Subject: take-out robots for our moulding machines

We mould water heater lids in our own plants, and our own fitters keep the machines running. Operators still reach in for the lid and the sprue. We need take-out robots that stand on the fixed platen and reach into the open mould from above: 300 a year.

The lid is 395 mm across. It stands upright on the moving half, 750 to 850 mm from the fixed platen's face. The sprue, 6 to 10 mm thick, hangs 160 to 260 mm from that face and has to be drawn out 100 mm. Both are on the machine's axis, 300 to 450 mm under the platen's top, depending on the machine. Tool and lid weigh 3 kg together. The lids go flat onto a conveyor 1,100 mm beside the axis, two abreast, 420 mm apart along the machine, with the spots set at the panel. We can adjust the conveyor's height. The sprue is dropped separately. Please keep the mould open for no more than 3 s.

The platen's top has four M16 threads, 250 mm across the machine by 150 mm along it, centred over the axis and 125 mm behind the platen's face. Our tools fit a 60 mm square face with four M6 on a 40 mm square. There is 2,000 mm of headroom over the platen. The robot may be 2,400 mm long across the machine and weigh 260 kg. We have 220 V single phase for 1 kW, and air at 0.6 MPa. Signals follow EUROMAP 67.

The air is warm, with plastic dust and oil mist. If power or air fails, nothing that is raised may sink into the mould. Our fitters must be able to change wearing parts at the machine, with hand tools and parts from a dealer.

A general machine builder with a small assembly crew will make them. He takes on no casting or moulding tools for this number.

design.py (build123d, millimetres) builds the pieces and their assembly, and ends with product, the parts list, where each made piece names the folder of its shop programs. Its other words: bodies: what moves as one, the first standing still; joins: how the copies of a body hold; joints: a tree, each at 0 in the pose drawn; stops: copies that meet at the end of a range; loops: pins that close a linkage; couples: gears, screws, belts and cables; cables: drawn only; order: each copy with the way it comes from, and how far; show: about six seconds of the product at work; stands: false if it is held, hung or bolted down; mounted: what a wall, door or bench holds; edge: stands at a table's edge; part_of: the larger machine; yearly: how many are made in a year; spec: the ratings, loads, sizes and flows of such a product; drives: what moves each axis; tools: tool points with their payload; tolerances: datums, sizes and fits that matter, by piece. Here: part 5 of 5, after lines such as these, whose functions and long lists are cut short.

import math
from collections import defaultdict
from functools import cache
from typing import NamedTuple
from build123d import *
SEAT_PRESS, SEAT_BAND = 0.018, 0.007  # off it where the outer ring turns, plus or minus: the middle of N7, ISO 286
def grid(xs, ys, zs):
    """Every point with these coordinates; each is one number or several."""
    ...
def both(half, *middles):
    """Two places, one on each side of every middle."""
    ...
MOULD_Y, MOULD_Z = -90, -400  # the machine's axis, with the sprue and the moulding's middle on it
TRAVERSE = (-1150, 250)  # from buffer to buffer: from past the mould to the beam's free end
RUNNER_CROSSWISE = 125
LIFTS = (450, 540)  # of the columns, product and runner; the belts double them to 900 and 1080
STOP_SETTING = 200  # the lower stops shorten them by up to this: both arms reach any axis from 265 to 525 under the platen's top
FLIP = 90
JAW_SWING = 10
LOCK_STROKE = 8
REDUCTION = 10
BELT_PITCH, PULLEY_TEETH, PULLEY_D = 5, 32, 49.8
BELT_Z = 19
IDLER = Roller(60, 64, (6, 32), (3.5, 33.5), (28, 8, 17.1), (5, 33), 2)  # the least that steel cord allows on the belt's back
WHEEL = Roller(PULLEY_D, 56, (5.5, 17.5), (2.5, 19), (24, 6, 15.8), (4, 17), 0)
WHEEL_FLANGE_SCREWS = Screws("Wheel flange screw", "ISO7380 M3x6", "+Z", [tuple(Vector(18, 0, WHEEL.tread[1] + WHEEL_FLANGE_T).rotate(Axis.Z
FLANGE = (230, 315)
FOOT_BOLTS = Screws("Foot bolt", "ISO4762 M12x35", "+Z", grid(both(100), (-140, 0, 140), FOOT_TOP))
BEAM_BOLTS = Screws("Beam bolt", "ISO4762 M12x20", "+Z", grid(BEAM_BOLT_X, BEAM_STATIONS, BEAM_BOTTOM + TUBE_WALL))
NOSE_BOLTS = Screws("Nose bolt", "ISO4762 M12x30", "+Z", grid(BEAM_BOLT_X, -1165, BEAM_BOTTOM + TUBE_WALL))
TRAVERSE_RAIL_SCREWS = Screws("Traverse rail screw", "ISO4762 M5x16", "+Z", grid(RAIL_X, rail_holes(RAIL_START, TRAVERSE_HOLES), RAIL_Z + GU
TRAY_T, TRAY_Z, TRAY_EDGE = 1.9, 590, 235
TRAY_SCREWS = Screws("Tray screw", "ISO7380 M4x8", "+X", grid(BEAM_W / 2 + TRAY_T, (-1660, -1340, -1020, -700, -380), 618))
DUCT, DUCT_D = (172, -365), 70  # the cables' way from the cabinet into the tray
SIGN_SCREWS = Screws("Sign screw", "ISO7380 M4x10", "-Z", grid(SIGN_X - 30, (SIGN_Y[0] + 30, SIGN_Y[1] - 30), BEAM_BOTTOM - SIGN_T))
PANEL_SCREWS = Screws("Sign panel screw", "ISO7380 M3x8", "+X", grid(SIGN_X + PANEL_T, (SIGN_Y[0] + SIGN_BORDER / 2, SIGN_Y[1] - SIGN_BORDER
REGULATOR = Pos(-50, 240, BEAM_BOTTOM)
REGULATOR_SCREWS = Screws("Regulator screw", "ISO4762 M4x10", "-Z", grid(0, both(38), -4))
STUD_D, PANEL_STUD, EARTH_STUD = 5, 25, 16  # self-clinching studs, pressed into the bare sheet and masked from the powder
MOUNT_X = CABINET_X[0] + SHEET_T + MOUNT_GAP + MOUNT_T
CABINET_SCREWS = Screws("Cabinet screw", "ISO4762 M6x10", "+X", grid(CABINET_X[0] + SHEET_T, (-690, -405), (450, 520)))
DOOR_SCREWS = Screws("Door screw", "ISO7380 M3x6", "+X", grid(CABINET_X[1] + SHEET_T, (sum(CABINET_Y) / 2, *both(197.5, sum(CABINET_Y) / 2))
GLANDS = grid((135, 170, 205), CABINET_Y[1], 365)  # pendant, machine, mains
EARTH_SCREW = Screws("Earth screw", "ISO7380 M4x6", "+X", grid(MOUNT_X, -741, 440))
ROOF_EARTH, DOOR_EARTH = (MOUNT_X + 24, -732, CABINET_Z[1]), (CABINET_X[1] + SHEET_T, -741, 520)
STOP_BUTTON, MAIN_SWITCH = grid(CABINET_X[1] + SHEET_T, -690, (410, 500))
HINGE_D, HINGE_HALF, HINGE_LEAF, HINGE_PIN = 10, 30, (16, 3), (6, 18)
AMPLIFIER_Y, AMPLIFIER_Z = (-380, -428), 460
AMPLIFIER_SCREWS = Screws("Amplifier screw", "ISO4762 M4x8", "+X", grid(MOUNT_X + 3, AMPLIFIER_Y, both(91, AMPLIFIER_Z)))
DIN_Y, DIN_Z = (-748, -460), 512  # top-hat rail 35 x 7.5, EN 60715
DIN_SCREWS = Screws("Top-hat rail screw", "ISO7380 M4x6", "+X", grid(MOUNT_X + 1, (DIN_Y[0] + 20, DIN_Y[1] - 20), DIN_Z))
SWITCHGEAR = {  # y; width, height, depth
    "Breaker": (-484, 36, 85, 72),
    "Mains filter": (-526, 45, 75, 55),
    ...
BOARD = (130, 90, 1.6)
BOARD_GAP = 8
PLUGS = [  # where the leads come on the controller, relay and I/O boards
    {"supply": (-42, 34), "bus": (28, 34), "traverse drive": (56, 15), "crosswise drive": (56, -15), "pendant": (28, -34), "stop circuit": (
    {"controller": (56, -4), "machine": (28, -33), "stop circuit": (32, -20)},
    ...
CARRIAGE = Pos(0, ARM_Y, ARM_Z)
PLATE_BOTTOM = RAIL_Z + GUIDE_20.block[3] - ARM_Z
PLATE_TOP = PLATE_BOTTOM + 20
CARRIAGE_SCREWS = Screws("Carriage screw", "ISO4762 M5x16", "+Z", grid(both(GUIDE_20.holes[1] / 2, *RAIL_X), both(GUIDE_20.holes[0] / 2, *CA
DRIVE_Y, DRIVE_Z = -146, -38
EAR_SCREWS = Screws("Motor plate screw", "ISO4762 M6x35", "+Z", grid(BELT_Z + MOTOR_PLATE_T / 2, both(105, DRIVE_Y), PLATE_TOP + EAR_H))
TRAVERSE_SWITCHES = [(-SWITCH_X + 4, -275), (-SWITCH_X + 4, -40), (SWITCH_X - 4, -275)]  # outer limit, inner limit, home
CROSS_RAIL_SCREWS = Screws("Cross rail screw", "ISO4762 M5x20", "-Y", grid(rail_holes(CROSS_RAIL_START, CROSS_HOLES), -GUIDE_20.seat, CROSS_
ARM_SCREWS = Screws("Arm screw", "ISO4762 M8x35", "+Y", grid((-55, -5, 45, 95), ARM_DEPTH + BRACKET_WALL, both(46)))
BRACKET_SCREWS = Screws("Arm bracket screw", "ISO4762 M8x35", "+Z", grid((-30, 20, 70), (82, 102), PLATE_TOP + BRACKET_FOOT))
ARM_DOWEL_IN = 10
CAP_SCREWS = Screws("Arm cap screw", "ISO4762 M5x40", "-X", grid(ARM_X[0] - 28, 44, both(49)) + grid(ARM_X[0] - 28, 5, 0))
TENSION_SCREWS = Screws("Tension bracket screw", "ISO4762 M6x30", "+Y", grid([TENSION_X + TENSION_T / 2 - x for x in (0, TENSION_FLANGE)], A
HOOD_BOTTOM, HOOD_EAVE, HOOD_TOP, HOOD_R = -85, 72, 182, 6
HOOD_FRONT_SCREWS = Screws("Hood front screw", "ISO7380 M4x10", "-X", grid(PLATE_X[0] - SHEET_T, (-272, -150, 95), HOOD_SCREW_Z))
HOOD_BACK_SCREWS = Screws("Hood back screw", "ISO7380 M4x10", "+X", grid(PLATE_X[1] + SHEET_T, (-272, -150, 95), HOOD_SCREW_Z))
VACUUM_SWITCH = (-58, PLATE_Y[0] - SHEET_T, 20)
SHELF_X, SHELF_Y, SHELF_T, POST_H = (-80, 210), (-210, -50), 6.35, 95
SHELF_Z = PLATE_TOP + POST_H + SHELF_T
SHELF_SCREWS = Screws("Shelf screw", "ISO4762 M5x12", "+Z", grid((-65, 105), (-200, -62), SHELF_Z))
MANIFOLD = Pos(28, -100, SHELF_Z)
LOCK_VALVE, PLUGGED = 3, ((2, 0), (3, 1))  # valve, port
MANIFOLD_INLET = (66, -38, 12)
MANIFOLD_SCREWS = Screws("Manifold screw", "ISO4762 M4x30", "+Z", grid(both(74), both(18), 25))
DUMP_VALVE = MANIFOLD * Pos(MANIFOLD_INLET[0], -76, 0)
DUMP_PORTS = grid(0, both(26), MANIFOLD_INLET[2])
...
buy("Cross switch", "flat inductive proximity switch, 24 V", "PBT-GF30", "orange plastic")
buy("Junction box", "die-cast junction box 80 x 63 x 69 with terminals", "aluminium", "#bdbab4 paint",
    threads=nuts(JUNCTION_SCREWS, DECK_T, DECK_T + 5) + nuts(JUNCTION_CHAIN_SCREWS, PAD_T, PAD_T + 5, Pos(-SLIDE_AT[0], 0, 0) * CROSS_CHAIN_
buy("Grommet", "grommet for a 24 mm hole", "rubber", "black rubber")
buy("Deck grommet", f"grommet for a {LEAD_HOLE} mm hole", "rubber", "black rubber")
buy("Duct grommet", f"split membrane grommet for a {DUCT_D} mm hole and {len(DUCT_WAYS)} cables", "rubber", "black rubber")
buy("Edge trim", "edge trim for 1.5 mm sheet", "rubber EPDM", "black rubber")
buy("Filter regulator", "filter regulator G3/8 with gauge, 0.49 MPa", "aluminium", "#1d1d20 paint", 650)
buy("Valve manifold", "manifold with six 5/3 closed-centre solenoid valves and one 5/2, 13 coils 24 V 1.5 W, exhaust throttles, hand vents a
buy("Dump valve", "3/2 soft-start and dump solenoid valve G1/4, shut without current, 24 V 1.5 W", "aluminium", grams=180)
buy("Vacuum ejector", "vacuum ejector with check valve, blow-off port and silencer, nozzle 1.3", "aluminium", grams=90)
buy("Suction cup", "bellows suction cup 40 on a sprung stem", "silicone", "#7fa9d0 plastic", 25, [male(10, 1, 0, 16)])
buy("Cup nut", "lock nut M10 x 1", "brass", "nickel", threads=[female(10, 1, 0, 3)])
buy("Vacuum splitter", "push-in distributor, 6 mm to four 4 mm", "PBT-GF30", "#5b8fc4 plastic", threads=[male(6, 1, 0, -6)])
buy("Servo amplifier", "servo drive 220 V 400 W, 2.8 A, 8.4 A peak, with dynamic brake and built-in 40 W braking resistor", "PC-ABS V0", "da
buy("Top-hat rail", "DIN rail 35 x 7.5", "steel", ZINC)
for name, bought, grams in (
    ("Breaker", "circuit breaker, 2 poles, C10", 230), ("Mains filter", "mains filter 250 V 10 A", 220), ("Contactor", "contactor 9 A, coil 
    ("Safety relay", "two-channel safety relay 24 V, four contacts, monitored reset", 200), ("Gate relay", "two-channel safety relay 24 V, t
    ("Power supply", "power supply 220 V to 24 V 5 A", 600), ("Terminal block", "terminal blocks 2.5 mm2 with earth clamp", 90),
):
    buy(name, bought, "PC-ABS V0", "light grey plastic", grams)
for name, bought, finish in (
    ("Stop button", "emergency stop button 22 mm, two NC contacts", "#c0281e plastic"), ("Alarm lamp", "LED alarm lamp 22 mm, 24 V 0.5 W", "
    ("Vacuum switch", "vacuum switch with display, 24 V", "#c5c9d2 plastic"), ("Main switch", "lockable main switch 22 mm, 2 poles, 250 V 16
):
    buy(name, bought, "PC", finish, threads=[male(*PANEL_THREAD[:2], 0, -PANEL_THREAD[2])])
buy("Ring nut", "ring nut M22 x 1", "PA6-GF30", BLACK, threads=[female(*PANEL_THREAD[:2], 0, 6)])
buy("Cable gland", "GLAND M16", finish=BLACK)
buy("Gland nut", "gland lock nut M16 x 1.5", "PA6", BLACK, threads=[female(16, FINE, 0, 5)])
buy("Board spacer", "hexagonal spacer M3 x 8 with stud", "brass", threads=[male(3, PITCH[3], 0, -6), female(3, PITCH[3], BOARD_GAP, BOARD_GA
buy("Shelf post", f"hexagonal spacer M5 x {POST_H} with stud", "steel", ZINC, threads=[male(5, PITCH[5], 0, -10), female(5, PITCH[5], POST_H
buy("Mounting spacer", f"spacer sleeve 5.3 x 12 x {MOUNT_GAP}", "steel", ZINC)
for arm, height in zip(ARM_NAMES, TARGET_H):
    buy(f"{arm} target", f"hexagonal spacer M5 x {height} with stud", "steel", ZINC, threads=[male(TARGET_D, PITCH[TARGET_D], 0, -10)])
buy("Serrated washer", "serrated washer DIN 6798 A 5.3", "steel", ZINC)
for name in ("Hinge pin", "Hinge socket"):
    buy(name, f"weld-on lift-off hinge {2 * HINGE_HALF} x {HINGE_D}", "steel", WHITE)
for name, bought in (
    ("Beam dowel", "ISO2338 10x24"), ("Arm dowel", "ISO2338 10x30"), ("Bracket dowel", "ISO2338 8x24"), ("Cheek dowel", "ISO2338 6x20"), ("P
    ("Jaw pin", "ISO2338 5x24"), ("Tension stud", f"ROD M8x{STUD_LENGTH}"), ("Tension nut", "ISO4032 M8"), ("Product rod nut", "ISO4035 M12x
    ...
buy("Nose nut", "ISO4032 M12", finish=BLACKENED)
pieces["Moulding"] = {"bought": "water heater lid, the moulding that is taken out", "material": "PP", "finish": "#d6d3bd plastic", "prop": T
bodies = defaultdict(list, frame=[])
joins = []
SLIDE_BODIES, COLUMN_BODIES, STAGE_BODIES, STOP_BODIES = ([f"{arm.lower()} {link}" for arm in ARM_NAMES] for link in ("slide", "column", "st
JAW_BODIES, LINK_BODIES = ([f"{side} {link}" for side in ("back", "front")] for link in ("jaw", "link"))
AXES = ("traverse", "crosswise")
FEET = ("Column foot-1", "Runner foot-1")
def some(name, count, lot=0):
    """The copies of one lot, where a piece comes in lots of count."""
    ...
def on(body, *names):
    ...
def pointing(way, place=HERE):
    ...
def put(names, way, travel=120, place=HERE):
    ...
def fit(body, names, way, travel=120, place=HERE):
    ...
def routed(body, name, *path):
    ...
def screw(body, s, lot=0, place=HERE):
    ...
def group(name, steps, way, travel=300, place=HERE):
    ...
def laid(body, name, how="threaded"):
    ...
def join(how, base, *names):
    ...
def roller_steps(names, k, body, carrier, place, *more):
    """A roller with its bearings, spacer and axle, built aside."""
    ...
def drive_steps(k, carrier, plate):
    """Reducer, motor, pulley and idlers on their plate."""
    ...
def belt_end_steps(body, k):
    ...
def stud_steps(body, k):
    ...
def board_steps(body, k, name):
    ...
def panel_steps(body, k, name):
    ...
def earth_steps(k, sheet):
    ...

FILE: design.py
def flat_switch_steps(k):
    place = FLAT_SWITCHES[k]
    return [fit(SLIDE_BODIES[0], f"Cross switch-{k + 1}", "+Z", 20, place), screw(SLIDE_BODIES[0], FLAT_SWITCH_SCREWS, k, place)]


def wrist_steps():
    stage_body, flip = STAGE_BODIES[0], "flip block"
    join("press", "Flip block-1", "Pivot pin-1", "Crank pin-1")
    join("press", "Pivot pin-1", "Inner ring-9", "Inner ring-10")
    steps = [
        fit(flip, "Flip block-1", "+Z"), fit(flip, "Pivot pin-1", "+Y", 60), put(on("flip cylinder", "Flip cylinder-1") + on("flip rod", "Flip piston rod-1"), "+Z", 40),
        fit(flip, "Crank pin-1", "+Y", 50), fit(stage_body, "Rear pin-1", "+Y", 50), fit(stage_body, "Pin bush-1", "+Y", 30), fit(stage_body, "Pin bush-2", "-Y", 30),
        put(on(flip, "Inner ring-9") + on(stage_body, "Outer ring-9"), "-Y", 20), fit(stage_body, "Wrist front plate-1", "-Y", 30),
        fit(stage_body, ["Wrist head-1", "Wide bridge-1", "Stop bridge-1"], "+Y", 60), screw(stage_body, WRIST_PLATE_SCREWS[0]), screw(stage_body, BRIDGE_SCREWS[0]),
        fit(stage_body, some("Wrist absorber", 2), "+Z", 32), fit(stage_body, some("Stop nut", 2), "+Z", 20),
        put(on(flip, "Inner ring-10") + on(stage_body, "Outer ring-10"), "+Y", 20), fit(stage_body, "Wrist back plate-1", "+Y", 30),
        screw(stage_body, WRIST_PLATE_SCREWS[1]), screw(stage_body, BRIDGE_SCREWS[1]), fit(flip, "Tool plate-1", "-Z", 30), screw(flip, TOOL_PLATE_SCREWS),
    ]
    return [*group("wrist", steps, "-Z", 60), screw(stage_body, HEAD_SCREWS[0]), screw(stage_body, HEAD_SCREWS[1])]


def gripper_steps():
    stage_body = STAGE_BODIES[1]
    join("press", "Gripper body-1", *some("Jaw pin", 2))
    join("press", "Jaw clevis-1", "Knee pin-1")
    actuator = [put(on(stage_body, "Grip cylinder-1") + on("jaw clevis", "Grip piston rod-1"), "+Z"), fit("jaw clevis", "Jam nut-2", "-Z", 25), fit("jaw clevis", "Jaw clevis-1", "-Z", 30)]
    steps = [fit(stage_body, "Gripper body-1", "+Z"), *group("grip cylinder", actuator, "+Z", 150)]
    for k, (jaw, link, knee) in enumerate(zip(JAW_BODIES, LINK_BODIES, KNEES)):
        join("press", f"Jaw-{k + 1}", f"Tail pin-{k + 1}")
        finger = [fit(jaw, f"Jaw-{k + 1}", "+Z"), fit(jaw, f"Tail pin-{k + 1}", "+X", 15, knee), fit(link, f"Toggle link-{k + 1}", "-X", 15, knee)]
        steps += group(jaw, finger, "+Y", 40, knee)
    steps += [fit(stage_body, some("Jaw pin", 2), "+X", 30), fit("jaw clevis", "Knee pin-1", "+X", 30)]
    return [*group("gripper", steps, "-Z", 120), screw(stage_body, GRIPPER_SCREWS[0]), screw(stage_body, GRIPPER_SCREWS[1])]


def column_steps(k):
    """The column with its rails, wheels and belt, and the lower stage on it."""
    arm, n, slide, column, stage_body = ARM_NAMES[k], k + 1, SLIDE_BODIES[k], COLUMN_BODIES[k], STAGE_BODIES[k]
    steps = [
        fit(column, f"Column-{n}", "+Z"), fit(column, f"Lift rail-{n}", "+X", 30), screw(column, LIFT_RAIL_SCREWS, k),
        fit(column, f"Stage rail-{n}", "+Y", 40), screw(column, STAGE_RAIL_SCREWS, k),
        fit(slide, some("Guide block 15", 2, k), "-Z", 400), fit(stage_body, some("Guide block 15", 2, k + 2), "+Z", 400),
        fit(column, f"Tension block-{2 * k + 1}", "-Z", 70), fit(column, f"Tension block-{2 * k + 2}", "+Z", 70),
    ]
    for j, end in enumerate(("lower", "upper")):
        wheel, lot = f"{arm.lower()} {end} wheel", 2 * k + j
        flanged = fit(wheel, f"Wheel flange-{lot + 1}", "+Z", 20, WHEELS[lot]), screw(wheel, WHEEL_FLANGE_SCREWS, lot, WHEELS[lot])
        steps += roller_steps(("Belt wheel", "Wheel axle", "Wheel spacer", "Inner ring", "Outer ring"), lot, wheel, column, WHEELS[lot], *flanged)
    steps += [fit(column, some("Axle washer", 2, k + 2), "+Y", 20), screw(column, WHEEL_SCREWS, k), laid(column, f"Doubling belt-{n}")]
    for j, (body, clamp, plate) in enumerate(((slide, "Fixed clamp", "Toothed plate"), (stage_body, "Moving clamp", "Strand clamp plate"))):
        parts = [fit(body, f"{clamp}-{n}", "+X"), fit(body, f"{plate}-{n}", "-X", 20), screw(body, CLAMP_SCREWS, 2 * k + j)]
        steps[-1:-1] = group(f"{arm} {clamp}".lower(), parts, "+Y", 50)
    steps += [fit(column, f"Column cap-{n}", "+Z", 30), screw(column, COLUMN_CAP_SCREWS, k), screw(column, JACK_SCREWS, k)]
    steps += [fit(column, f"Striker-{n}", "+X", 40), screw(column, STRIKER_SCREW, k)]
    steps += [fit(stage_body, f"{arm} stage-1", "+Y", 60), screw(stage_body, STAGE_SCREWS[k], k), screw(stage_body, MOVING_CLAMP_SCREWS, k), fit(stage_body, f"{arm} target-1", "+Y", 15)]
    steps += [fit(stage_body, f"Nut plate-{n}", "+Z", 60), fit(stage_body, f"{arm} chain bracket-1", "+Z", 60), screw(stage_body, CHAIN_BRACKET_SCREWS, k)]
    steps += [fit(stage_body, f"Chain end link-{n}", "+Y", 50), screw(stage_body, END_LINK_SCREWS, k)]
    return steps + (gripper_steps() if k else wrist_steps())


def arm_steps(k):
    """One vertical arm on its slide, built on the bench."""
    arm, n, slide, column, stop = ARM_NAMES[k], k + 1, SLIDE_BODIES[k], COLUMN_BODIES[k], STOP_BODIES[k]
    upper_nut, lower_nut = some(("Product rod nut", "Rod nut")[k], 2)
    join("press", f"{arm} slide-1", *some("Cheek dowel", 2, k))
    steps = [
        fit(slide, f"{arm} slide-1", "+Z"), fit(slide, some("Cheek dowel", 2, k), "-Y", 20), fit(slide, f"Cheek-{n}", "-Y", 30), screw(slide, CHEEK_SCREWS, k),
        fit(slide, some("Guide block 20", 4, k + 1), "+Y", 20), screw(slide, SLIDE_SCREWS, k),
        put(on(slide, f"Lock cylinder-{n}") + on(f"{arm.lower()} lock pin", f"Lock pin-{n}"), "+Y", 30), fit(slide, f"Arm-up switch-{n}", "+Y", 30),
    ]
    if k:
        steps += [fit(slide, "Rod lug-1", "+Y", 40), screw(slide, ROD_LUG_SCREWS), fit(slide, "Rubber buffer-3", "-X", 20)]
    else:
        bar = [fit(slide, "Switch bar-1", "+Y"), *flat_switch_steps(0), *flat_switch_steps(1)]
        steps += [*group("switch bar", bar, "+Y", 40), screw(slide, BAR_SCREWS), *flat_switch_steps(2), fit(slide, some("Drive spacer", 2), "+Y", 20), screw(slide, SPACER_FRONT_SCREWS)]
        steps += [*group("crosswise drive", drive_steps(1, slide, "Cross motor plate-1"), "+Y", 80), screw(slide, SPACER_BACK_SCREWS)]
    lift = [  # beside the cheek the cylinder's ports have no room to go round, so it is screwed into its bracket first
        fit(slide, f"Lift bracket-{n}", "+Z"), fit(slide, f"Lift absorber-{2 * k + 1}", "-Z", 160), fit(slide, f"Lift absorber nut-{2 * k + 1}", "+Z", 130),
        put(on(slide, f"{arm} cylinder-1") + on(column, f"{arm} piston rod-1"), "+Z", 200), fit(slide, f"Cylinder nut-{n}", "-Z", 160),
        fit(slide, some("Speed controller", 2, k), "+Z", 20, PORTS[0]),
    ]
    steps += [
        *group(stop, [fit(stop, f"Absorber holder-{n}", "+Z"), fit(stop, f"Lift absorber-{2 * k + 2}", "+Z", 130), fit(stop, f"Lift absorber nut-{2 * k + 2}", "+Z", 60)], "-X", 60),
        fit(stop, f"Holder clamp-{n}", "+X", 20), screw(stop, HOLDER_SCREWS, k),
        *group(f"{column} with stage", column_steps(k), "-X", 300), screw(slide, LIFT_BLOCK_SCREWS, k), screw(slide, FIXED_CLAMP_SCREWS, k),
        *group(f"{arm.lower()} lift cylinder", lift, "+X", 80), screw(slide, LIFT_BRACKET_SCREWS, k),
        fit(column, upper_nut, "-Z", 30), *group(f"{arm.lower()} foot", [fit(column, FEET[k], "+Z"), fit(column, f"{arm} catch-1", "+Z", 20), screw(column, CATCH_SCREW, k)], "-Z", 200),
        screw(column, COLUMN_FOOT_SCREWS, k), fit(column, lower_nut, "-Z", 20),
    ]
    top = [fit(slide, f"{arm} deck-1", "+Z")]
    if k:
        steps += [laid(slide, name, "tied") for name in some("Cable tie", len(TIE_Z))]
        join("tie", "Runner cylinder-1", *some("Cable tie", len(TIE_Z)))
    else:
        top += [fit(slide, "Junction box-1", "+Z", 20), screw(slide, JUNCTION_SCREWS), fit(slide, "Grommet-1", "-Y", 20), fit(slide, "Deck grommet-1", "+Z", 20)]
    return steps + [*group(f"{arm.lower()} deck", top, "+Y", 150), screw(slide, DECK_SCREWS, k), laid(slide, f"{arm} chain-1"), screw(slide, DECK_CHAIN_SCREWS[k], 0, LIFT_CHAIN_AT[k])]


join("weld", "Riser tube-1", "Riser foot-1", "Riser head-1", *some("Riser rib", 2))  # MAG fillet welds throughout
for side in ("Pedestal side-1", "Pedestal cabinet side-1"):
    join("weld", side, "Pedestal foot-1", "Pedestal back-1", "Pedestal belly-1", "Pedestal top-1")
join("weld", "Beam-1", *some("Rail pad", 2), *some("Beam end", 2), *some("Stop lug", 2), *some("Switch flag", 2), "Zone flag-1")
join("weld", "Cabinet-1", "Cabinet end-1", "Cabinet gland end-1", *some("Door strip", 2))  # TIG corner seams
join("weld", "Cabinet end-1", *some("Hinge pin", 2))
join("weld", "Cabinet door-1", *some("Hinge socket", 2))
join("press", "Cabinet-1", *some("Panel stud", 4))
join("weld", "Hood-1", "Hood front-1", "Hood back-1")
join("press", "Pedestal top-1", *some("Beam dowel", 2))
join("press", "Carriage plate-1", *some("Bracket dowel", 2))
join("press", "Arm bracket-1", *some("Arm dowel", 2))
join("clamp", "Hood front-1", "Edge trim-1")
join("snap", "Top-hat rail-1", *[f"{name}-1" for name in SWITCHGEAR])

# Screws that have no lock nut are fitted with medium threadlocker. Cables and tubes are laid before the covers go on.
order = [
    fit("frame", "Riser foot-1", "+Z"), fit("frame", "Riser tube-1", "+Z"), fit("frame", some("Riser rib", 2), "+Z", 200), fit("frame", "Riser head-1", "+Z"),
    *group("pedestal", [
        fit("frame", "Pedestal foot-1", "+Z"), fit("frame", "Pedestal side-1", "+Z"), fit("frame", ["Pedestal back-1", "Pedestal belly-1"], "+X"),
        fit("frame", "Pedestal cabinet side-1", "+X"), fit("frame", "Pedestal top-1", "+Z"),
    ], "+Z"),
    screw("frame", FOOT_BOLTS), fit("frame", some("Beam dowel", 2), "+Z", 30),
    *group("beam", [
        fit("frame", "Beam-1", "+Z"), fit("frame", [*some("Switch flag", 2), "Zone flag-1"], "+Z"), fit("frame", some("Stop lug", 2), "+Z"), fit("frame", some("Rail pad", 2), "+Z"),
        fit("frame", "Beam end-1", "-Y"), fit("frame", "Beam end-2", "+Y"),
    ], "+Z"),
    {**screw("frame", BEAM_BOLTS), "travel": 130}, {**screw("frame", NOSE_BOLTS), "travel": 145}, fit("frame", some("Nose nut", 2), "-Z", 30),
    fit("frame", some("Traverse rail", 2), "+Z"), screw("frame", TRAVERSE_RAIL_SCREWS), fit("carriage", some("Guide block 20", 4), "-Y", 1000),
    fit("frame", "Rubber buffer-1", "+Y", 20), fit("frame", "Rubber buffer-2", "-Y", 20), fit("frame", "Filter regulator-1", "-Z"), screw("frame", REGULATOR_SCREWS),
    *group("tray", [fit("frame", "Chain tray-1", "+Z"), fit("frame", "Traverse chain lower run-1", "+Z"), screw("frame", TRAY_CHAIN_SCREWS), fit("frame", some("Tray chain nut", 2), "-Z", 10)], "+X"),
    screw("frame", TRAY_SCREWS),
    *group("cabinet", [
        fit("frame", "Cabinet-1", "+Z"), fit("frame", some("Panel stud", 4), "-X", 30), *earth_steps(0, "Cabinet-1"),
        fit("frame", some("Door strip", 2), "+X"), fit("frame", "Cabinet end-1", "-Y"), fit("frame", "Cabinet gland end-1", "+Y"), fit("frame", some("Hinge pin", 2), "-Y", 20),
        fit("frame", some("Cable gland", 3), "+Y", 20), *[routed("frame", name, (0, -15, 0), (0, -15, 50), (200, -15, 50)) for name in some("Gland nut", 3)],
    ], "+X"),
    screw("frame", CABINET_SCREWS), fit("frame", "Duct grommet-1", "+Z", 40), fit("frame", some("Mounting spacer", 4), "+X", 220),
    *group("switch panel", [
        fit("frame", "Mounting plate-1", "+X"), fit("frame", "Top-hat rail-1", "+X", 20), screw("frame", DIN_SCREWS), screw("frame", EARTH_SCREW),
        *[fit("frame", f"{name}-1", "-Y", 300) for name in SWITCHGEAR], fit("frame", some("Servo amplifier", 2), "+X"), screw("frame", AMPLIFIER_SCREWS),
        *board_steps("frame", 0, "Controller board-1"), *board_steps("frame", 1, "Relay board-1"),
    ], "+X"),
    fit("frame", some("Panel nut", 4), "+X", 15),
    fit("carriage", "Carriage plate-1", "+Z"), screw("carriage", CARRIAGE_SCREWS), fit("carriage", some("Traverse switch", 3), "+Z", 40),
    *group("traverse drive", drive_steps(0, "carriage", "Traverse motor plate-1"), "+Z"), screw("carriage", EAR_SCREWS),
    fit("frame", some("Belt anchor", 2), "+Z"), *stud_steps("frame", 0), *stud_steps("frame", 1), laid("frame", "Traverse belt-1"), *belt_end_steps("frame", 0), *belt_end_steps("frame", 1),
    fit("carriage", "Traverse chain upper run-1", "+Z", 200), screw("carriage", CARRIAGE_CHAIN_SCREWS),
    fit("carriage", some("Bracket dowel", 2), "+Z", 30), *group("arm bracket", [fit("carriage", "Arm bracket-1", "+Z"), fit("carriage", some("Arm dowel", 2), "-Y", 25)], "+Z"), screw("carriage", BRACKET_SCREWS),
    {"group": "cross arm", "steps": [
        fit("carriage", "Cross arm-1", "+Z"), fit("carriage", some("Cross rail", 2), "-Y"), screw("carriage", CROSS_RAIL_SCREWS),
        fit("carriage", some("Cross flag", 2), "-Y", 20), *[screw("carriage", FLAG_SCREWS, k, place) for k, place in enumerate(CROSS_FLAGS)],
        fit("carriage", "Tension bracket-1", "+Y"), screw("carriage", TENSION_SCREWS),
        *group("cross anchor", [fit("carriage", "Belt anchor-3", "+Z"), fit("carriage", "Cross belt-1", "+Z"), *belt_end_steps("carriage", 2)], "-Z"), *stud_steps("carriage", 2),
        fit("carriage", "Buffer block-2", "+Y"), screw("carriage", BUFFER_BLOCK_SCREWS, 1), fit("carriage", "Cross buffer-2", "-X", 20),
        fit("carriage", "Cross chain end-1", "+Z"), screw("carriage", ARM_CHAIN_SCREWS),
    ]},
    {"put": ["@cross arm"], "path": [[0, -ARM_DOWEL_IN - 1, 0], [0, -ARM_DOWEL_IN - 1, 300]]}, screw("carriage", ARM_SCREWS),
    *group("runner arm", arm_steps(1), "-X", 1200),
    *group("crosswise cylinder", [  # on the arm the cylinder's fittings have no room to go round, so it is screwed into its bracket first
        fit("carriage", "Nose bracket-1", "+Z"), put(on("carriage", "Cross cylinder-1") + on(SLIDE_BODIES[1], "Cross piston rod-1"), "+X"), fit("carriage", "Cross cylinder nut-1", "-X", 40),
        fit("carriage", "Cross absorber-1", "+X", 60), fit("carriage", "Cross absorber nut-1", "+X", 60), fit(SLIDE_BODIES[1], "Jam nut-1", "-X", 25),
    ], "+X", 320),
    screw("carriage", NOSE_BRACKET_SCREWS), fit(SLIDE_BODIES[1], "Jam nut-3", "-X", 200),
    {"group": "out stop", "steps": [fit("carriage", "Out stop-1", "+Z"), fit("carriage", "Cross absorber-2", "-X", 60), fit("carriage", "Cross absorber nut-2", "-X", 30)]},
    {"put": ["@out stop"], "path": [[-50, 0, 0], [-50, -300, 0]]}, screw("carriage", OUT_STOP_SCREWS),
    *group("product arm", arm_steps(0), "-X", 1000),
    fit("carriage", "Buffer block-1", "+Y"), screw("carriage", BUFFER_BLOCK_SCREWS), fit("carriage", "Cross buffer-1", "+X", 20),
    fit("carriage", "Arm cap-1", "-X"), screw("carriage", CAP_SCREWS), *belt_end_steps("carriage", 3),
    fit(SLIDE_BODIES[0], "Cross chain-1", "-X", 500), screw(SLIDE_BODIES[0], JUNCTION_CHAIN_SCREWS),
    fit("carriage", some("Shelf post", 4), "+Z", 30), fit("carriage", "Valve shelf-1", "+Z"), screw("carriage", SHELF_SCREWS),
    fit("carriage", ["Valve manifold-1", "Dump valve-1", "Vacuum ejector-1"], "+Z"), *[screw("carriage", s) for s in (MANIFOLD_SCREWS, DUMP_SCREWS, EJECTOR_SCREWS)],
    *board_steps("carriage", 2, "IO board-1"),
    *group("hood", [
        fit("carriage", "Hood-1", "+Z"), fit("carriage", "Hood front-1", "-X"), fit("carriage", "Hood back-1", "+X"), fit("carriage", "Edge trim-1", "-Z", 20),
        *panel_steps("carriage", 1, "Alarm lamp-1"), *panel_steps("carriage", 2, "Vacuum switch-1"),
    ], "+Z"),
    screw("carriage", HOOD_FRONT_SCREWS), screw("carriage", HOOD_BACK_SCREWS),

    fit(SLIDE_BODIES[0], "Slide cover-1", "-Y", 400), screw(SLIDE_BODIES[0], COVER_SCREWS), screw(SLIDE_BODIES[0], COVER_RETURN_SCREWS),
    {"group": "door", "steps": [
        fit("frame", "Cabinet door-1", "+X"), fit("frame", some("Hinge socket", 2), "+X", 20), *earth_steps(1, "Cabinet door-1"),
        *panel_steps("frame", 0, "Stop button-1"), *panel_steps("frame", 3, "Main switch-1"),
    ]},
    {"put": ["@door"], "path": [[0, 0, HINGE_PIN[1] + 2], [300, 0, HINGE_PIN[1] + 2]]},
    screw("frame", DOOR_SCREWS),
    *group("sign", [fit("frame", "Sign frame-1", "+X"), fit("frame", "Sign panel-1", "+X"), screw("frame", PANEL_SCREWS)], "-Z"), screw("frame", SIGN_SCREWS),
    *group("tool", [
        fit("flip block", "Tool spider-1", "+Z"), fit("flip block", some("Suction cup", 4), "-Z", 50), fit("flip block", some("Cup nut", 4), "+Z", 40), fit("flip block", "Vacuum splitter-1", "+Z", 20),
    ], "-Z"),
    screw("flip block", SPIDER_SCREWS), fit("flip block", "Moulding-1", "-Z"),
]


# ---------------------------------------------------------------- joints
def at(place, x=0, y=0, z=0):
    return [round(v, 3) for v in (place * Pos(x, y, z)).position]


def joint(name, kind, parent, body, origin, axis, span=None, **more):
    return {"name": name, "type": kind, "on": parent, "moves": body, "at": origin, "axis": axis, **({"range": list(span)} if span else {}), **more}


joints = [
    joint("traverse", "slide", "frame", "carriage", at(CARRIAGE, 0, DRIVE_Y, PLATE_BOTTOM - 20), pointing("-Y"), TRAVERSE),
    joint("product crosswise", "slide", "carriage", SLIDE_BODIES[0], at(SLIDES[0], 0, -10), pointing("-X"), CROSS_RANGE),
    joint("runner crosswise", "slide", "carriage", SLIDE_BODIES[1], at(SLIDES[1], 0, -10), pointing("-X"), (0, RUNNER_CROSSWISE), after={"product crosswise": RUNNER_CROSSWISE}),
]
couples, stops, drives = [], [], []
SERVO_FORCE = round(1.27 * REDUCTION * 0.9 / (PULLEY_TEETH * BELT_PITCH / 2000 / math.pi))  # N, with a tenth lost
SERVO_SPEED = 3000 / 60 / REDUCTION * PULLEY_TEETH * BELT_PITCH
AIR = 0.49  # MPa; a cylinder is rated by its weaker way, and has no peak above it
RETURN_SPRING = 12  # N, in the grip cylinder


def pull(size, rod):
    return round(AIR * math.pi / 4 * (size**2 - rod**2))


for k, (axis, driven, carrier, belt) in enumerate(zip(AXES, ("traverse", "product crosswise"), ("carriage", SLIDE_BODIES[0]), ("Traverse belt-1", "Cross belt-1"))):
    n, way = k + 1, pointing("+Z", DRIVES[k])
    joints += [joint(f"{axis} {name}", "hinge", carrier, f"{axis} {name}", at(DRIVES[k], z=z), way) for name, z in (("pulley", -20), ("rotor", -130))]
    couples += [
        {"follows": f"{axis} pulley", "drive": driven, "between": [f"Drive pulley-{n}", belt], "belt": f"Belt loop-{n}"},
        {"follows": f"{axis} rotor", "drive": f"{axis} pulley", "ratio": REDUCTION, "between": [f"Reducer input-{n}", f"Reducer output-{n}"], "unit": True},
    ]
    for j in (0, 1):
        name = f"{axis} idler {j + 1}"
        joints.append(joint(name, "hinge", carrier, name, at(IDLERS[2 * k + j], z=BELT_Z), way))
        couples.append({"follows": name, "drive": driven, "between": [f"Idler-{2 * k + j + 1}", belt], "friction": True})
    drives.append({"joint": driven, "by": [f"Servo case-{n}", f"Servo rotor-{n}"], "rated": SERVO_FORCE, "peak": 3 * SERVO_FORCE, "speed": SERVO_SPEED})
drives.append({"joint": "runner crosswise", "by": ["Cross cylinder-1", "Cross piston rod-1"], "rated": pull(20, 8), "peak": pull(20, 8), "speed": 500})
stops += [
    {"joint": "traverse", "at": TRAVERSE[1], "between": ["Carriage plate-1", "Rubber buffer-1"]},
    {"joint": "traverse", "at": TRAVERSE[0], "between": ["Carriage plate-1", "Rubber buffer-2"]},
    {"joint": "product crosswise", "at": CROSS_RANGE[1], "between": ["Cross motor plate-1", "Cross buffer-1"]},
    {"joint": "product crosswise", "at": CROSS_RANGE[0], "between": ["Cross motor plate-1", "Cross buffer-2"]},
    {"joint": "runner crosswise", "at": 0, "between": ["Rod lug-1", "Cross absorber-1"]},
    {"joint": "runner crosswise", "at": RUNNER_CROSSWISE, "between": ["Rod lug-1", "Cross absorber-2"]},
]
CLEAR = ({}, {"product crosswise": RUNNER_CROSSWISE})  # the runner arm goes down once the moulding is out from under it
for k, (Arm, c) in enumerate(zip(ARM_NAMES, LIFT_CYLINDERS)):
    arm, n, belt = Arm.lower(), k + 1, f"Doubling belt-{k + 1}"
    lift, telescope, lower, upper, setting = (f"{arm} {name}" for name in ("vertical", "telescope", "lower wheel", "upper wheel", "stroke setting"))
    longest = round(LIFTS[k] - PICKS[k], 1)
    joints += [
        joint(setting, "slide", SLIDE_BODIES[k], STOP_BODIES[k], at(HOLDERS[k], CHEEK_X[0], sum(TONGUE_Y) / 2), pointing("-Z"), (longest - STOP_SETTING, longest), holds_by=[f"Holder clamp-{n}", f"Cheek-{n}"]),
        joint(lift, "slide", SLIDE_BODIES[k], COLUMN_BODIES[k], at(SLIDES[k], COLUMN_HALF + 8, LIFT_RAIL_Y, sum(LIFT_BLOCK_Z) / 2), pointing("-Z"), (0, LIFTS[k]), after={setting: longest, **CLEAR[k]}),
        joint(telescope, "slide", COLUMN_BODIES[k], STAGE_BODIES[k], at(COLUMNS[k], STAGE_X, STAGE_SEAT + 8, MOVING_CLAMP_Z), pointing("-Z"), (0, LIFTS[k])),
        *[joint(name, "hinge", COLUMN_BODIES[k], name, at(WHEELS[2 * k + j], z=sum(WHEEL.tread) / 2), pointing("+Y")) for j, name in enumerate((lower, upper))],
        joint(f"{arm} lock", "slide", SLIDE_BODIES[k], f"{arm} lock pin", at(LOCKS[k]), pointing("-Y"), (0, LOCK_STROKE)),
    ]
    couples += [
        {"follows": lower, "drive": lift, "between": [f"Belt wheel-{2 * k + 1}", f"Fixed clamp-{n}"], "belt": belt},
        {"follows": upper, "drive": lower, "between": [f"Belt wheel-{2 * k + 2}", f"Belt wheel-{2 * k + 1}"], "belt": belt},
        {"follows": telescope, "drive": lower, "between": [f"Moving clamp-{n}", f"Belt wheel-{2 * k + 1}"], "belt": belt},
    ]
    stops += [
        {"joint": lift, "at": 0, "between": [FEET[k], f"Lift absorber-{2 * k + 1}"]},
        {"joint": lift, "at": LIFTS[k], "between": [f"Striker-{n}", f"Lift absorber-{2 * k + 2}"]},
        *[{"joint": setting, "at": end, "between": [name, f"Cheek-{n}"]} for end, name in zip((longest, longest - STOP_SETTING), some("Holder screw", 2, k))],
    ]
    drives += [
        {"joint": lift, "by": [f"{Arm} cylinder-1", f"{Arm} piston rod-1"], "rated": pull(c.bore, c.rod), "peak": pull(c.bore, c.rod), "speed": 800},
        {"joint": f"{arm} lock", "by": [f"Lock cylinder-{n}", f"Lock pin-{n}"], "rated": pull(12, 8) - LOCK_SPRING, "peak": pull(12, 8) - LOCK_SPRING, "speed": 80},
    ]
joints += [
    joint("wrist flip", "hinge", STAGE_BODIES[0], "flip block", at(TOOL), pointing("+Y"), (0, FLIP)),
    joint("flip cylinder", "hinge", STAGE_BODIES[0], "flip cylinder", at(FLIP_CYLINDER_AT), pointing("-Y"), (0, 2)),
    joint("flip rod", "slide", "flip cylinder", "flip rod", at(FLIP_CYLINDER_AT, z=FLIP_CYLINDER_Z[0] + 10), pointing("-Z"), (0, 2 * CRANK)),
    joint("grip", "slide", STAGE_BODIES[1], "jaw clevis", at(GRIPPER, z=-40), pointing("-Z"), (0, round(GRIP_STROKE, 2))),
    *[joint(name, "hinge", "jaw clevis", name, at(knee), pointing("+X", knee), (0, math.ceil(LINK_SWING))) for name, knee in zip(LINK_BODIES, KNEES)],
    *[joint(name, "hinge", STAGE_BODIES[1], name, at(place), pointing("-X", place), (0, JAW_SWING)) for name, place in zip(JAW_BODIES, JAWS)],
]
loops = [
    {"between": ["flip rod", "flip block"], "at": at(TOOL, CRANK, 0, CRANK), "axis": pointing("+Y")},
    *[{"between": [link, jaw], "at": at(place, 0, *JAW_TAIL), "axis": pointing("+X")} for link, jaw, place in zip(LINK_BODIES, JAW_BODIES, JAWS)],
]
stops += [{"joint": "wrist flip", "at": angle, "between": ["Flip block-1", name]} for angle, name in ((FLIP, "Wrist absorber-1"), (0, "Wrist absorber-2"))]
drives += [
    {"joint": "wrist flip", "by": ["Flip cylinder-1", "Flip piston rod-1"], "rated": pull(32, 12) * CRANK / 1000, "peak": pull(32, 12) * CRANK / 1000, "speed": 180},
    {"joint": "grip", "by": ["Grip cylinder-1", "Grip piston rod-1"], "rated": pull(20, 0) - RETURN_SPRING, "peak": pull(20, 0) - RETURN_SPRING, "speed": 50},
]


# ---------------------------------------------------------------- cables and tubes
BEND = 3.05  # diameters
SHEATH, RED, BLUE, YELLOW, GREY_LEAD, EARTH = "black rubber", "#d0402c plastic", "#4f8fc8 plastic", "#d8cf62 plastic", "grey plastic", "#7fb03a plastic"
cables = []


def cable(d, finish, *runs, sweep=0):
    """A line through runs of (body, place, corners). A corner is rounded with its own fourth number, with sweep, or with three diameters, as its legs allow."""
    marks = [(body, (place * Pos(*c[:3])).position, c[3] if len(c) > 3 else sweep or BEND * d) for body, place, corners in runs for c in corners]
    legs = [b[1] - a[1] for a, b in zip(marks, marks[1:])]
    turns = [0, *(math.tan(math.radians(a.get_angle(b)) / 2) for a, b in zip(legs, legs[1:])), 0]
    through = []
    for k, (body, corner, radius) in enumerate(marks):
        beside = [j for j in (k - 1, k) if 0 <= j < len(legs)]
        radius = min(max(radius, d / (turns[k] + 1e-9)), *(legs[j].length / (turns[j] + turns[j + 1] + 1e-9) for j in beside))
        for j in beside:
            way = legs[j].normalized()
            point = corner + way * (radius * turns[k] * (1 if j == k else -1))
            if not through or (point - Vector(through[-1][1])).length > 0.5:
                through.append([body, [round(v, 2) for v in point], [round(v, 4) for v in way]])
    cables.append({"d": d, "finish": finish, "through": through})


def runs_on(body, place):
    return lambda *corners: (body, place, corners)


frame, hood, wrist = runs_on("frame", HERE), runs_on("carriage", CARRIAGE), runs_on(STAGE_BODIES[0], WRIST)
flip, tool, gripper = runs_on("flip cylinder", FLIP_CYLINDER_AT), runs_on("flip block", TOOL), runs_on(STAGE_BODIES[1], GRIPPER)
slides = [runs_on(body, place) for body, place in zip(SLIDE_BODIES, SLIDES)]


def chain_way(c, across, out=0):
    """From the end of a chain's first leg to the end of its second, so far outside its middle line."""
    r = c.radius + out
    return [(c.legs[0], across, -r), (-r, across, -r, r), (-r, across, r, r), (c.legs[1], across, r)]


def traverse_lane(x):
    start, *rest = chain_way(TRAVERSE_CHAIN, DUCT[0] - x)
    return ("frame", TRAVERSE_CHAIN_AT, [start]), ("carriage", TRAVERSE_CHAIN_AT, rest)


def cross_lane(x, y, out):
    """From x in the hood along the arm's top and through the crosswise chain, in its outer or inner layer."""
    place = CARRIAGE * CROSS_CHAIN_AT
    start, *rest = chain_way(CROSS_CHAIN, y - CROSS_CHAIN_AT.position.Y, out)
    return hood((x, y, CROSS_CHAIN_AT.position.Z + start[2])), ("carriage", place, [start]), (SLIDE_BODIES[0], place, rest)


def lift_lane(k, across, z):
    """From height z over the deck, up the column's chain and down into the hollow stage."""
    c, x = LIFT_CHAINS[k], CHAIN_X[k] + across
    y = CHAIN_FRONTS[k] + c.height / 2
    stage_run = STAGE_BODIES[k], COLUMNS[k], [(x, y, STAGE_Z[1] + CHAIN_END), (x, y, STAGE_Z[1] - 150)]
    return slides[k]((x, y + 2 * c.radius, z)), (SLIDE_BODIES[k], SLIDES[k] * LIFT_CHAIN_AT[k], chain_way(c, -across)[:0:-1]), stage_run


def plug(board, name, rise, along=0):
    """Square out of a board's plug, so far from its middle."""
    x, y = PLUGS[board][name]
    spot = (x, y + along) if BOARD[0] / 2 - abs(x) < BOARD[1] / 2 - abs(y) else (x + along, y)
    return ("frame", "frame", "carriage")[board], BOARDS[board], [(*spot, BOARD[2] + z) for z in (0, rise)]


def back(run):
    return *run[:2], run[2][::-1]


def terminal(name, side, along=0, reach=18):
    """Out of a device on the top-hat rail: its upper (1) or lower (-1) terminals."""
    y, _, height, depth = SWITCHGEAR[name]
    z = DIN_Z + side * height / 2
    return frame(*grid(MOUNT_X + depth - 24, y + along, (z, z + side * reach)))


def door_device(place, aside, x):
    """Out of the back of a device in the cabinet's door."""
    return frame(*grid((place[0] - PANEL_THREAD[2] - 12, x), place[1] + aside, place[2]))


def amplifier(k, name, x):
    return frame(*grid((MOUNT_X + SOCKET_X, x), AMPLIFIER_Y[k], AMPLIFIER_Z + SOCKETS[name]))


def duct(front, name):
    """From the front of the cabinet up through the duct and along the traverse chain."""
    x, y, _ = DUCT_WAYS[name]
    return frame((front, y, 560), (x, y, 560), (x, y, LOWER_RUN)), *traverse_lane(x)


def gland(k, y):
    """Up from the machine, and in through a gland."""
    x, _, z = GLANDS[k]
    return frame((x, y - 15, 0), (x, y + 10, z - 10, 60), (x, GLANDS[k][1] + 40, z))


def valve(k, port, rise):
    return "carriage", CARRIAGE * MANIFOLD, grid(VALVE_X[k], VALVE_PORTS[port], (62, 62 + rise))


def lock_branch(k, rise):
    """Out of the Y-piece on the locks' valve."""
    return "carriage", CARRIAGE * MANIFOLD, grid(VALVE_X[LOCK_VALVE], both(4.5, VALVE_PORTS[0])[k], (74, 74 + rise))


def valve_x(k):
    return MANIFOLD.position.X + VALVE_X[k]


def arch(x, y, z, top, out=-122):
    """From x in the hood out of its opening, and up into the loop that follows the runner slide."""
    return hood((x, y, z), (out, y, z), (out, y, top))


def lift_tube(k, upper, z):
    """From height z beside the slide to the lower or upper speed controller."""
    c, middle, lane = LIFT_CYLINDERS[k], Vector(*CYLINDER_AT, 0), LIFT_LANES[upper]
    mouth = (Pos(*CYLINDER_AT, LIFT_FACE) * ports(c)[upper] * Pos(0, -16, SOCKET_OUT)).position
    if not upper:
        return slides[k]((lane, -62, z), (lane, -62, -42), (mouth.X, mouth.Y, -42), tuple(mouth))
    x, y, _ = middle + (PORT_WAY if k else Vector(1, 0, 0)) * (c.outside / 2 + TUBE_OFF)
    return slides[k]((lane, -75, z), (lane, -75, 45), (lane + 1, -146, 45), (x, y, 145), (x, y, mouth.Z - 70), (mouth.X, mouth.Y, mouth.Z - 20), tuple(mouth))


def lock_tube(k, z):
    x = LOCK_X + LOCK_ELBOW
    return slides[k]((x, -57, z), (x, -57, LOCK_Z), (x, SLIDE_BACK + 3, LOCK_Z))


def up_switch_lead(k, x, y, z):
    """From height z down past the crosswise arm, and into the switch from behind."""
    under = UP_SWITCH_Z + 18.5
    return slides[k]((x, y, z), (x, y, under), (x, 5.5, under), (UP_SWITCH_X, 5.5, UP_SWITCH_Z), (UP_SWITCH_X, SLIDE_BACK + 26, UP_SWITCH_Z))


def out_of_junction(aside, up):
    x, _, z = JUNCTION_INLET
    return slides[0](*grid(x + aside, (0, -42 - aside), z + up))


LOWER_RUN, UPPER_RUN = TRAY_Z + TRAY_T + TRAVERSE_CHAIN.height / 2, PLATE_TOP + TRAVERSE_CHAIN.height / 2
OUTER, INNER = 3.7, -3.7
LIFT_LANES = (141, 131)
OVER, UNDER = (JUNCTION[2][1] + CROSS_CHAIN.height / 2 + layer for layer in (OUTER, INNER))
PLUG_Z = DRIVE_Z + MOTOR_PLUGS[0][1], CROSS_DRIVE_Z + MOTOR_PLUGS[0][1]
ENCODER_Y, POWER_Y = (MOTOR_PLATE_Y - z for _, _, z in MOTOR_PLUGS)

# Mains, machine and pendant
cable(9, SHEATH, gland(2, -125), frame((GLANDS[2][0], -716, GLANDS[2][2])), back(terminal("Terminal block", -1, -6, 60)))
cable(8, SHEATH, gland(1, -160), frame((GLANDS[1][0], -560, GLANDS[1][2])), back(plug(1, "machine", 70)))
cable(7, SHEATH, gland(0, -195), frame((GLANDS[0][0], -450, GLANDS[0][2])), back(plug(0, "pendant", 45)))
cable(3, EARTH, terminal("Terminal block", -1, -17, 22), frame((MOUNT_X + 24, EARTH_SCREW.seats[0][1], 455), (MOUNT_X + 24, *EARTH_SCREW.seats[0][1:]), (MOUNT_X + 0.8, *EARTH_SCREW.seats[0][1:])))
cable(3, EARTH, terminal("Terminal block", 1, ROOF_EARTH[1] - SWITCHGEAR["Terminal block"][0], 15), ("frame", EARTH_STUDS[0], [(0, 0, EARTH_STUD)]))
cable(3, EARTH, terminal("Terminal block", 1, -17, 25), frame((170, DOOR_EARTH[1], 565), (170, DOOR_EARTH[1], 430), (225, DOOR_EARTH[1], 430), (225, *DOOR_EARTH[1:])), ("frame", EARTH_STUDS[1], [(0, 0, EARTH_STUD)]))
cable(5, GREY_LEAD, terminal("Terminal block", 1, 10, 32), frame((205, -714, 571.5)), back(door_device(MAIN_SWITCH, -4, 205)))
cable(5, GREY_LEAD, door_device(MAIN_SWITCH, 4, 205), frame((205, MAIN_SWITCH[1] + 4, 575.5)), back(terminal("Breaker", 1, 0, 21)))
cable(5, GREY_LEAD, terminal("Breaker", -1), back(terminal("Mains filter", -1, 0, 23)))
cable(5, GREY_LEAD, terminal("Mains filter", 1, 8), back(terminal("Contactor", 1, 8, 17)))
cable(4, GREY_LEAD, terminal("Mains filter", 1, -12, 30), back(terminal("Power supply", 1, -12, 20)))
for k, along in enumerate((-8, 8)):
    cable(5, GREY_LEAD, terminal("Contactor", -1, along, 30 - along), frame((250 - 14 * k, -520, 420 + along)), back(amplifier(k, "mains", 250 - 14 * k)))
# 24 V, the stop circuit and the drives' commands
cable(3, GREY_LEAD, terminal("Power supply", 1, 14, 18), back(terminal("Safety relay", 1, 5, 18)))
cable(3, YELLOW, terminal("Safety relay", 1, -5, 12), back(terminal("Gate relay", 1, -5, 12)))
cable(3, YELLOW, terminal("Gate relay", 1, 5, 15), back(terminal("Contactor", 1, -10, 24)))
cable(5, YELLOW, door_device(STOP_BUTTON, 0, 190), back(terminal("Safety relay", -1, 0, 54.5)))
for name, along in (("Safety relay", 6), ("Gate relay", -6)):
    cable(5, YELLOW, plug(1, "stop circuit", 40, along), back(terminal(name, -1, -6, 22.5)))
    cable(5, YELLOW, plug(0, "stop circuit", 55, along), back(terminal(name, -1, 6, 45)))
cable(4, GREY_LEAD, terminal("Power supply", -1, 0, 32), back(plug(0, "supply", 55)))
cable(5, GREY_LEAD, plug(0, "relays", 40), frame((MOUNT_X + 50, -582, 366), (MOUNT_X + 50, -614, 366)), back(plug(1, "controller", 40)))
for k, name in enumerate(("traverse drive", "crosswise drive")):
    cable(5, GREY_LEAD, plug(0, name, 148), back(amplifier(k, "control", 235)))
cable(6, GREY_LEAD, plug(0, "bus", 148), *duct(235, "bus"), hood((195, -236, UPPER_RUN), (195, -236, 85)), back(plug(2, "bus", 42)))
# Motors and encoders
cable(7, SHEATH, amplifier(0, "motor", 242), *duct(242, "traverse motor"), hood((POWER_X, -235, UPPER_RUN), (POWER_X, -198, PLUG_Z[0]), (POWER_X, DRIVE_Y - 9, PLUG_Z[0])))
cable(6, SHEATH, amplifier(0, "encoder", 242), *duct(242, "traverse encoder"), hood((186, -238, UPPER_RUN), (ENCODER_X, -198, PLUG_Z[0]), (ENCODER_X, DRIVE_Y - 9, PLUG_Z[0])))
cable(
    7, SHEATH, amplifier(1, "motor", 251), *duct(251, "crosswise motor"), hood((168, -232, UPPER_RUN), (168, -232, 118), (168, -40, 118)), *cross_lane(168, 54, OUTER),
    slides[0]((-50, 54, OVER), (-50, 100, OVER), (CROSS_DRIVE_X, 100, PLUG_Z[1] + 4), (CROSS_DRIVE_X, POWER_Y - 25, PLUG_Z[1]), (CROSS_DRIVE_X, POWER_Y - 9, PLUG_Z[1])),
)
cable(
    6, SHEATH, amplifier(1, "encoder", 251), *duct(251, "crosswise encoder"), hood((160, -232, UPPER_RUN), (160, -232, 110), (160, -40, 110)), *cross_lane(160, 46, OUTER),
    slides[0]((-40, 46, OVER), (-40, 92, OVER), (CROSS_DRIVE_X + 29, 92, PLUG_Z[1] + 4), (CROSS_DRIVE_X + 29, ENCODER_Y, PLUG_Z[1]), (CROSS_DRIVE_X + 9, ENCODER_Y, PLUG_Z[1])),
)
# Air to the regulator, and on to the valves
cable(10, RED, frame((-372, 160, 0), (-188, 160, 277, 400), (-55, 160, 450, 60)), ("frame", REGULATOR, [(0, -80, -72), (0, -42, -72)]))
cable(
    10, BLUE, ("frame", REGULATOR, [(20, 37, -72), (160, 37, -72)]), frame((110, 277, LOWER_RUN), (110, -200, LOWER_RUN), (145, -300, LOWER_RUN)), *traverse_lane(145),
    hood((145, -226, UPPER_RUN)), ("carriage", CARRIAGE * DUMP_VALVE, [(0, -60, MANIFOLD_INLET[2]), DUMP_PORTS[0]]),
)
cable(10, BLUE, ("carriage", CARRIAGE * DUMP_VALVE, DUMP_PORTS[1:]), ("carriage", CARRIAGE * MANIFOLD, [MANIFOLD_INLET]))
# In the hood
cable(6, GREY_LEAD, plug(2, "valves", 45), ("carriage", CARRIAGE * MANIFOLD, grid(73, 0, (55, 25))))
cable(3, GREY_LEAD, plug(2, "valves", 62, 8), ("carriage", CARRIAGE * DUMP_VALVE, grid(0, 0, (72, 55))))
cable(4, GREY_LEAD, plug(2, "lamp", 50), ("carriage", PANEL_DEVICES[1], grid(0, 0, (-49, -28))))
cable(3, GREY_LEAD, plug(2, "vacuum", 30), hood((90, -250, 72), (VACUUM_SWITCH[0] + 4, -250, 72)), ("carriage", PANEL_DEVICES[2], grid(4, 0, (-48, -28))))
for (x, y), name, z in zip(TRAVERSE_SWITCHES, ("outer limit", "inner limit", "home"), (96, 54, 92)):
    way = [(x, y, z), (123, y, z)] if y > SHELF_Y[1] else [(x, y, HOOD_EAVE), (x, y + 24, z)]
    cable(3, GREY_LEAD, hood((x, y, PLATE_TOP + 26), *way), back(plug(2, name, z - SHELF_Z - BOARD_GAP - BOARD[2])))
cable(3, GREY_LEAD, ("carriage", CROSS_CYLINDER_AT, grid((-12, -26), 0, 150)), hood((220, -38, 1), (220, -38, 106)), back(plug(2, "runner crosswise", 65)))
cable(6, BLUE, valve(6, 0, 30), ("carriage", CARRIAGE * EJECTOR, [(-68, 0, 92), (-68, 0, 13), (-42, 0, 13)]))
cable(6, BLUE, valve(6, 1, 20), ("carriage", CARRIAGE * EJECTOR, grid(EJECTOR_PORTS[1], 0, (82, 35))))
cable(4, BLUE, ("carriage", CARRIAGE * EJECTOR, [*grid(EJECTOR_PORTS[0], 0, (35, 50)), (-40, -40, 50)]), ("carriage", PANEL_DEVICES[2], [(-4, 25, -62), (-4, 0, -55), (-4, 0, -28)]))
# The crosswise cylinder's lead and tubes have slack in the hood for its outermost setting
cable(
    6, BLUE, valve(0, 1, 57), hood((valve_x(0), -30, 150), (18, -30, 150), (18, -30, 56), (-60, ROD_AT[0], 56)),
    ("carriage", CROSS_CYLINDER_AT, grid(0, (44, 21), CROSS_PORTS[0])),
)
cable(6, BLUE, valve(0, 0, 65), hood((34, -40, 158)), ("carriage", CROSS_CYLINDER_AT, grid(0, (44, 21), CROSS_PORTS[1])))
# Runner arm
for upper, y in enumerate((2, -8)):
    cable(8, SHEATH, valve(1, upper, 62 - 14 * upper), arch(valve_x(1), y, 82, 250), lift_tube(1, upper, 250))
cable(4, BLUE, lock_branch(1, 20), arch(valve_x(LOCK_VALVE), -16, 89, 225), lock_tube(1, 225))
cable(3, GREY_LEAD, plug(2, "runner up", 32), arch(123, -23, 75, 215), up_switch_lead(1, 113, -40, 215))
GRIP_TOP = SPIGOT_H + GRIP_CYLINDER.length
GRIP_LOOP = (280, -136)  # top and x of the gripper's loops, which follow the slide to the end of its outermost setting
cable(4, BLUE, valve(2, 1, 45), arch(valve_x(2), -16, 75, *GRIP_LOOP), slides[1]((60, -10, GRIP_LOOP[0]), (60, -10, 135)), *lift_lane(1, -4, 135), gripper(*grid(0, 0, (GRIP_TOP + 80, GRIP_TOP + 10))))
cable(3, GREY_LEAD, plug(2, "grip", 40), arch(199, -23, 83, *GRIP_LOOP), slides[1]((54, -18, GRIP_LOOP[0]), (54, -18, 142)), *lift_lane(1, 5, 142), gripper(*grid(8, 0, (GRIP_TOP + 80, GRIP_TOP))))
# Product arm
for upper, (y, aside) in enumerate(((31, 15), (22, 5))):
    cable(8, SHEATH, valve(5, upper, 58 - 16 * upper), *cross_lane(valve_x(5), y, OUTER), slides[0]((-55, y, OVER), (-20, aside, OVER), (LIFT_LANES[upper], aside, OVER)), lift_tube(0, upper, OVER))
cable(4, BLUE, lock_branch(0, 40), *cross_lane(valve_x(LOCK_VALVE), 15, INNER), slides[0]((-55, 15, UNDER), (100, -10, UNDER)), lock_tube(0, UNDER))
cable(6, GREY_LEAD, plug(2, "product arm", 55), *cross_lane(173, 44, INNER), slides[0]((-52, 44, UNDER), (-52, 44, 145), (TERMINALS[0][1], 44, 145)))
INLET_Z = JUNCTION_INLET[2]
cable(3, SHEATH, out_of_junction(2, 2), up_switch_lead(0, *LEAD_WAY, INLET_Z + 2))
for aside, x, z in zip(both(2), both(3.5, LEAD_WAY[0]), BAR_SWITCH_Z[::-1]):
    behind = (x, LEAD_WAY[1], INLET_Z - 2), (x, LEAD_WAY[1], z), (0, LEAD_WAY[1], z), (BAR_X[1] + 4, -7, z)
    cable(3, SHEATH, out_of_junction(aside, -2), slides[0](*behind, (BAR_SWITCH_X + 30, -7, z), (BAR_SWITCH_X + 13, -11.5, z)))
cable(3, SHEATH, out_of_junction(-2, 2), (SLIDE_BODIES[0], CROSS_SWITCHES[2], [(24, 0, INLET_Z + 2 - NOTCH_Z), (24, 0, 2), (13, 0, 2)]))
# Wrist and tool
cable(
    6, BLUE, valve(4, 1, 42), *cross_lane(valve_x(4), 21, INNER), slides[0]((-50, 21, UNDER), (-50, 21, 142)), *lift_lane(0, -11, 142),
    wrist((-23, -7, 80), (-23, -7, -10), (-58, -10, -35), (-58, -42, -65)), flip((0, -42, -100, 60), FLIP_PORTS[0]),
)
cable(
    6, SHEATH, valve(4, 0, 58), *cross_lane(valve_x(4), 28, INNER), slides[0]((-46, 28, UNDER), (-46, 28, 135)), *lift_lane(0, -4, 135),
    wrist((-14, -3, 80), (-14, -3, -28), (-64, -3, -68)), flip((-54, 0, FLIP_PORTS[1][2]), FLIP_PORTS[1]),
)
cable(
    6, SHEATH, ("carriage", CARRIAGE * EJECTOR, grid(EJECTOR_PORTS[2], 0, (35, 122))), hood((100, -110, 155)), *cross_lane(100, 35, INNER), slides[0]((-42, 35, UNDER), (-42, 35, 128)), *lift_lane(0, 3, 128),
    wrist((-23, 7, 80), (-23, 7, -10), (-62, 10, -45), (-70, 42, -130, 150), (-52, 44, -250, 40), (78, 72, -240, 30), (82, 20, -264, 30)), tool(*[(*SPLITTER[:2], SPLITTER[2] + z) for z in (70, 28)]),
)
cable(
    3, YELLOW, slides[0]((TERMINALS[0][1], 36, 140), (-60, 36, 140), (-40, 42, 121)), *lift_lane(0, 10, 121),
    wrist((-13, 5, 80), (-13, 5, -35), (-68, 14, -72, 40), (-86, 48, -170, 120), (-76, 28, -268, 30)), flip((-21, 0, -178, 20), (-21, 0, FLIP_SWITCHES[0] - 10)),
)
cable(3, SHEATH, flip((24, 0, FLIP_SWITCHES[1]), (50, 0, FLIP_SWITCHES[1]), (88, -15, -30), (96, -15, -112), (45, 0, FLIP_SWITCHES[0]), (18.3, 0, FLIP_SWITCHES[0])), sweep=40)
for x, y, z in CUPS:
    side, port = math.copysign(1, y), SPLITTER[0] + math.copysign(5, x - SPIDER_X)
    ways_out = grid(port, [SPIDER_Y + side * reach for reach in (19, 56)], TOOL_Z + 10)
    cable(4, BLUE, tool(*ways_out, ((port + 2 * x) / 3, y - side * 14, z + 50), (x, y, z + 50), (x, y, z + 34)))

OVER_MOULD = round(GRIPPER.position.Y - MOULD_Y, 1)  # 56 short of the inner limit
WAITING = {"product crosswise": 150, "runner crosswise": RUNNER_CROSSWISE}

product = {
    "name": "Injection moulding take-out robot, double telescopic arm",
    "yearly": 300,

    "pieces": pieces,
    "bodies": dict(bodies),
    "joins": joins,
    "joints": joints,
    "stops": stops,
    "loops": loops,
    "couples": couples,
    "drives": drives,
    "tools": [{"on": "Tool plate-1", "at": at(TOOL, TOOL_X, 0, TOOL_Z), "payload_kg": 3}, {"on": "Gripper body-1", "at": at(GRIPPER, z=JAW_Z - JAW_LENGTH), "payload_kg": 0.3}],
    # Rails: 220 V, 4.5 A from the mains cord, through the main switch, the C10 breaker and the filter; the contactor feeds both servo drives, the filter the 24 V 5 A supply.
    # The cord's earth goes from its terminal to the mounting plate, to a stud each in the cabinet's roof and door, and in each motor cable to the motor.
    # 24 V feeds both safety relays, the three fused boards and the switches, 1.1 A. Safe 24 V, 0.7 A, comes only through the gate relay: it feeds the contactor's coil
    # and, by the controller board and a core of its own in the bus cable, every valve coil and the dump valve. Controller and I/O board make their own 5 V.
    # Traverse motor, 2.8 A and 8.4 A peak: servo drive 1, by a 4 x 0.75 mm2 cable; its encoder by a screened cable; both through the traverse chain.
    # Crosswise motor and its encoder: servo drive 2, by like cables, on through the crosswise chain. Neither motor has a brake; without mains the drives short their windings.
    # Both drives take steps and report ready by a command cable from the controller board, which also has the pendant and the relay board.
    # Safety relay: two channels through the stop buttons on the door and on the pendant, which hangs at the machine's panel; only the pendant's reset button closes it again.
    # Two of its contacts stop the moulding machine (EUROMAP 67), and two are in the gate relay's channels.
    # Gate relay: two channels through those, the machine's stop contacts and its gate switches, which the pendant's enabling switch bridges for teaching.
    # When it drops, the contactor cuts both servo drives, the 5/3 valves centre and hold every air axis where it is, the dump valve vents the manifold and the locks spring out.
    # Mould area free is a contact of its own, made by three relays that the switches feed directly: both arms up, or the carriage over the zone flag; no processor is in it.
    # I/O board, on 24 V and RS-485 through the traverse chain: thirteen outputs for the valves' coils, on one plug with dump valve and pressure switch, and one for the lamp.
    # Its other inputs: home and limit switches, vacuum switch, runner arm-up switch and the reed switches of the runner's crosswise and grip cylinders, each by its own lead;
    # product arm-up switch, both crosswise limits, the switch between the slides and both wrist switches through the junction box and one cable in the crosswise chain. There is no fan.
    # Air at 0.49 MPa comes from the regulator through the traverse chain and the dump valve to the manifold; the ejector's check valve keeps the moulding on the cups.
    "cables": cables,
    "order": order,
    "show": [
        {"move": {"traverse": OVER_MOULD, "wrist flip": FLIP, **WAITING}, "seconds": 1.5},
        {"move": {"product vertical": PICKS[0], "runner vertical": PICKS[1]}, "seconds": 0.7},
        {"move": {"product crosswise": 260, "runner crosswise": 0}, "seconds": 0.4},
        {"move": {"grip": round(0.8 * GRIP_STROKE, 1)}, "seconds": 0.2},
        {"move": WAITING, "seconds": 0.4},
        {"move": {"product vertical": 0, "runner vertical": 0}, "seconds": 0.7},
        {"move": {"traverse": 0, "wrist flip": 0, "product crosswise": 400}, "seconds": 1.5},
        {"move": {"product vertical": PICKS[0], "grip": 0}, "seconds": 0.5},
        {"move": {"product vertical": 0, "product crosswise": 0, "runner crosswise": 0}, "seconds": 0.7},
    ],
    # The size 15 rails leave their screws 0.5, so each row of threads is cut in one set-up with its groove, and held closely.
    "tolerances": {
        "Column": {"general": "ISO 2768-mK", "datums": COLUMN_DATUMS, "features": [{"at": spot, "position": RAIL_THREAD_ZONE} for spot in RAIL_THREADS]},
        **{name: {"features": [{"at": [0, 0, sum(r.stack) / 2], "size": both(SEAT_BAND)}]} for name, r in (("Idler", IDLER), ("Belt wheel", WHEEL))},
    },
    "stands": False,
    "mounted": ["Riser foot-1"],
    "part_of": "injection moulding machine",
    "edge": [-1, 0, FLANGE[0] / 2 + 10],  # of the fixed platen; the mould opens beyond it
    "spec": {"grams": 229000, "volts": 220, "watts": 1000, "mates": [["Tool plate-1", "holes 40"]]},
}
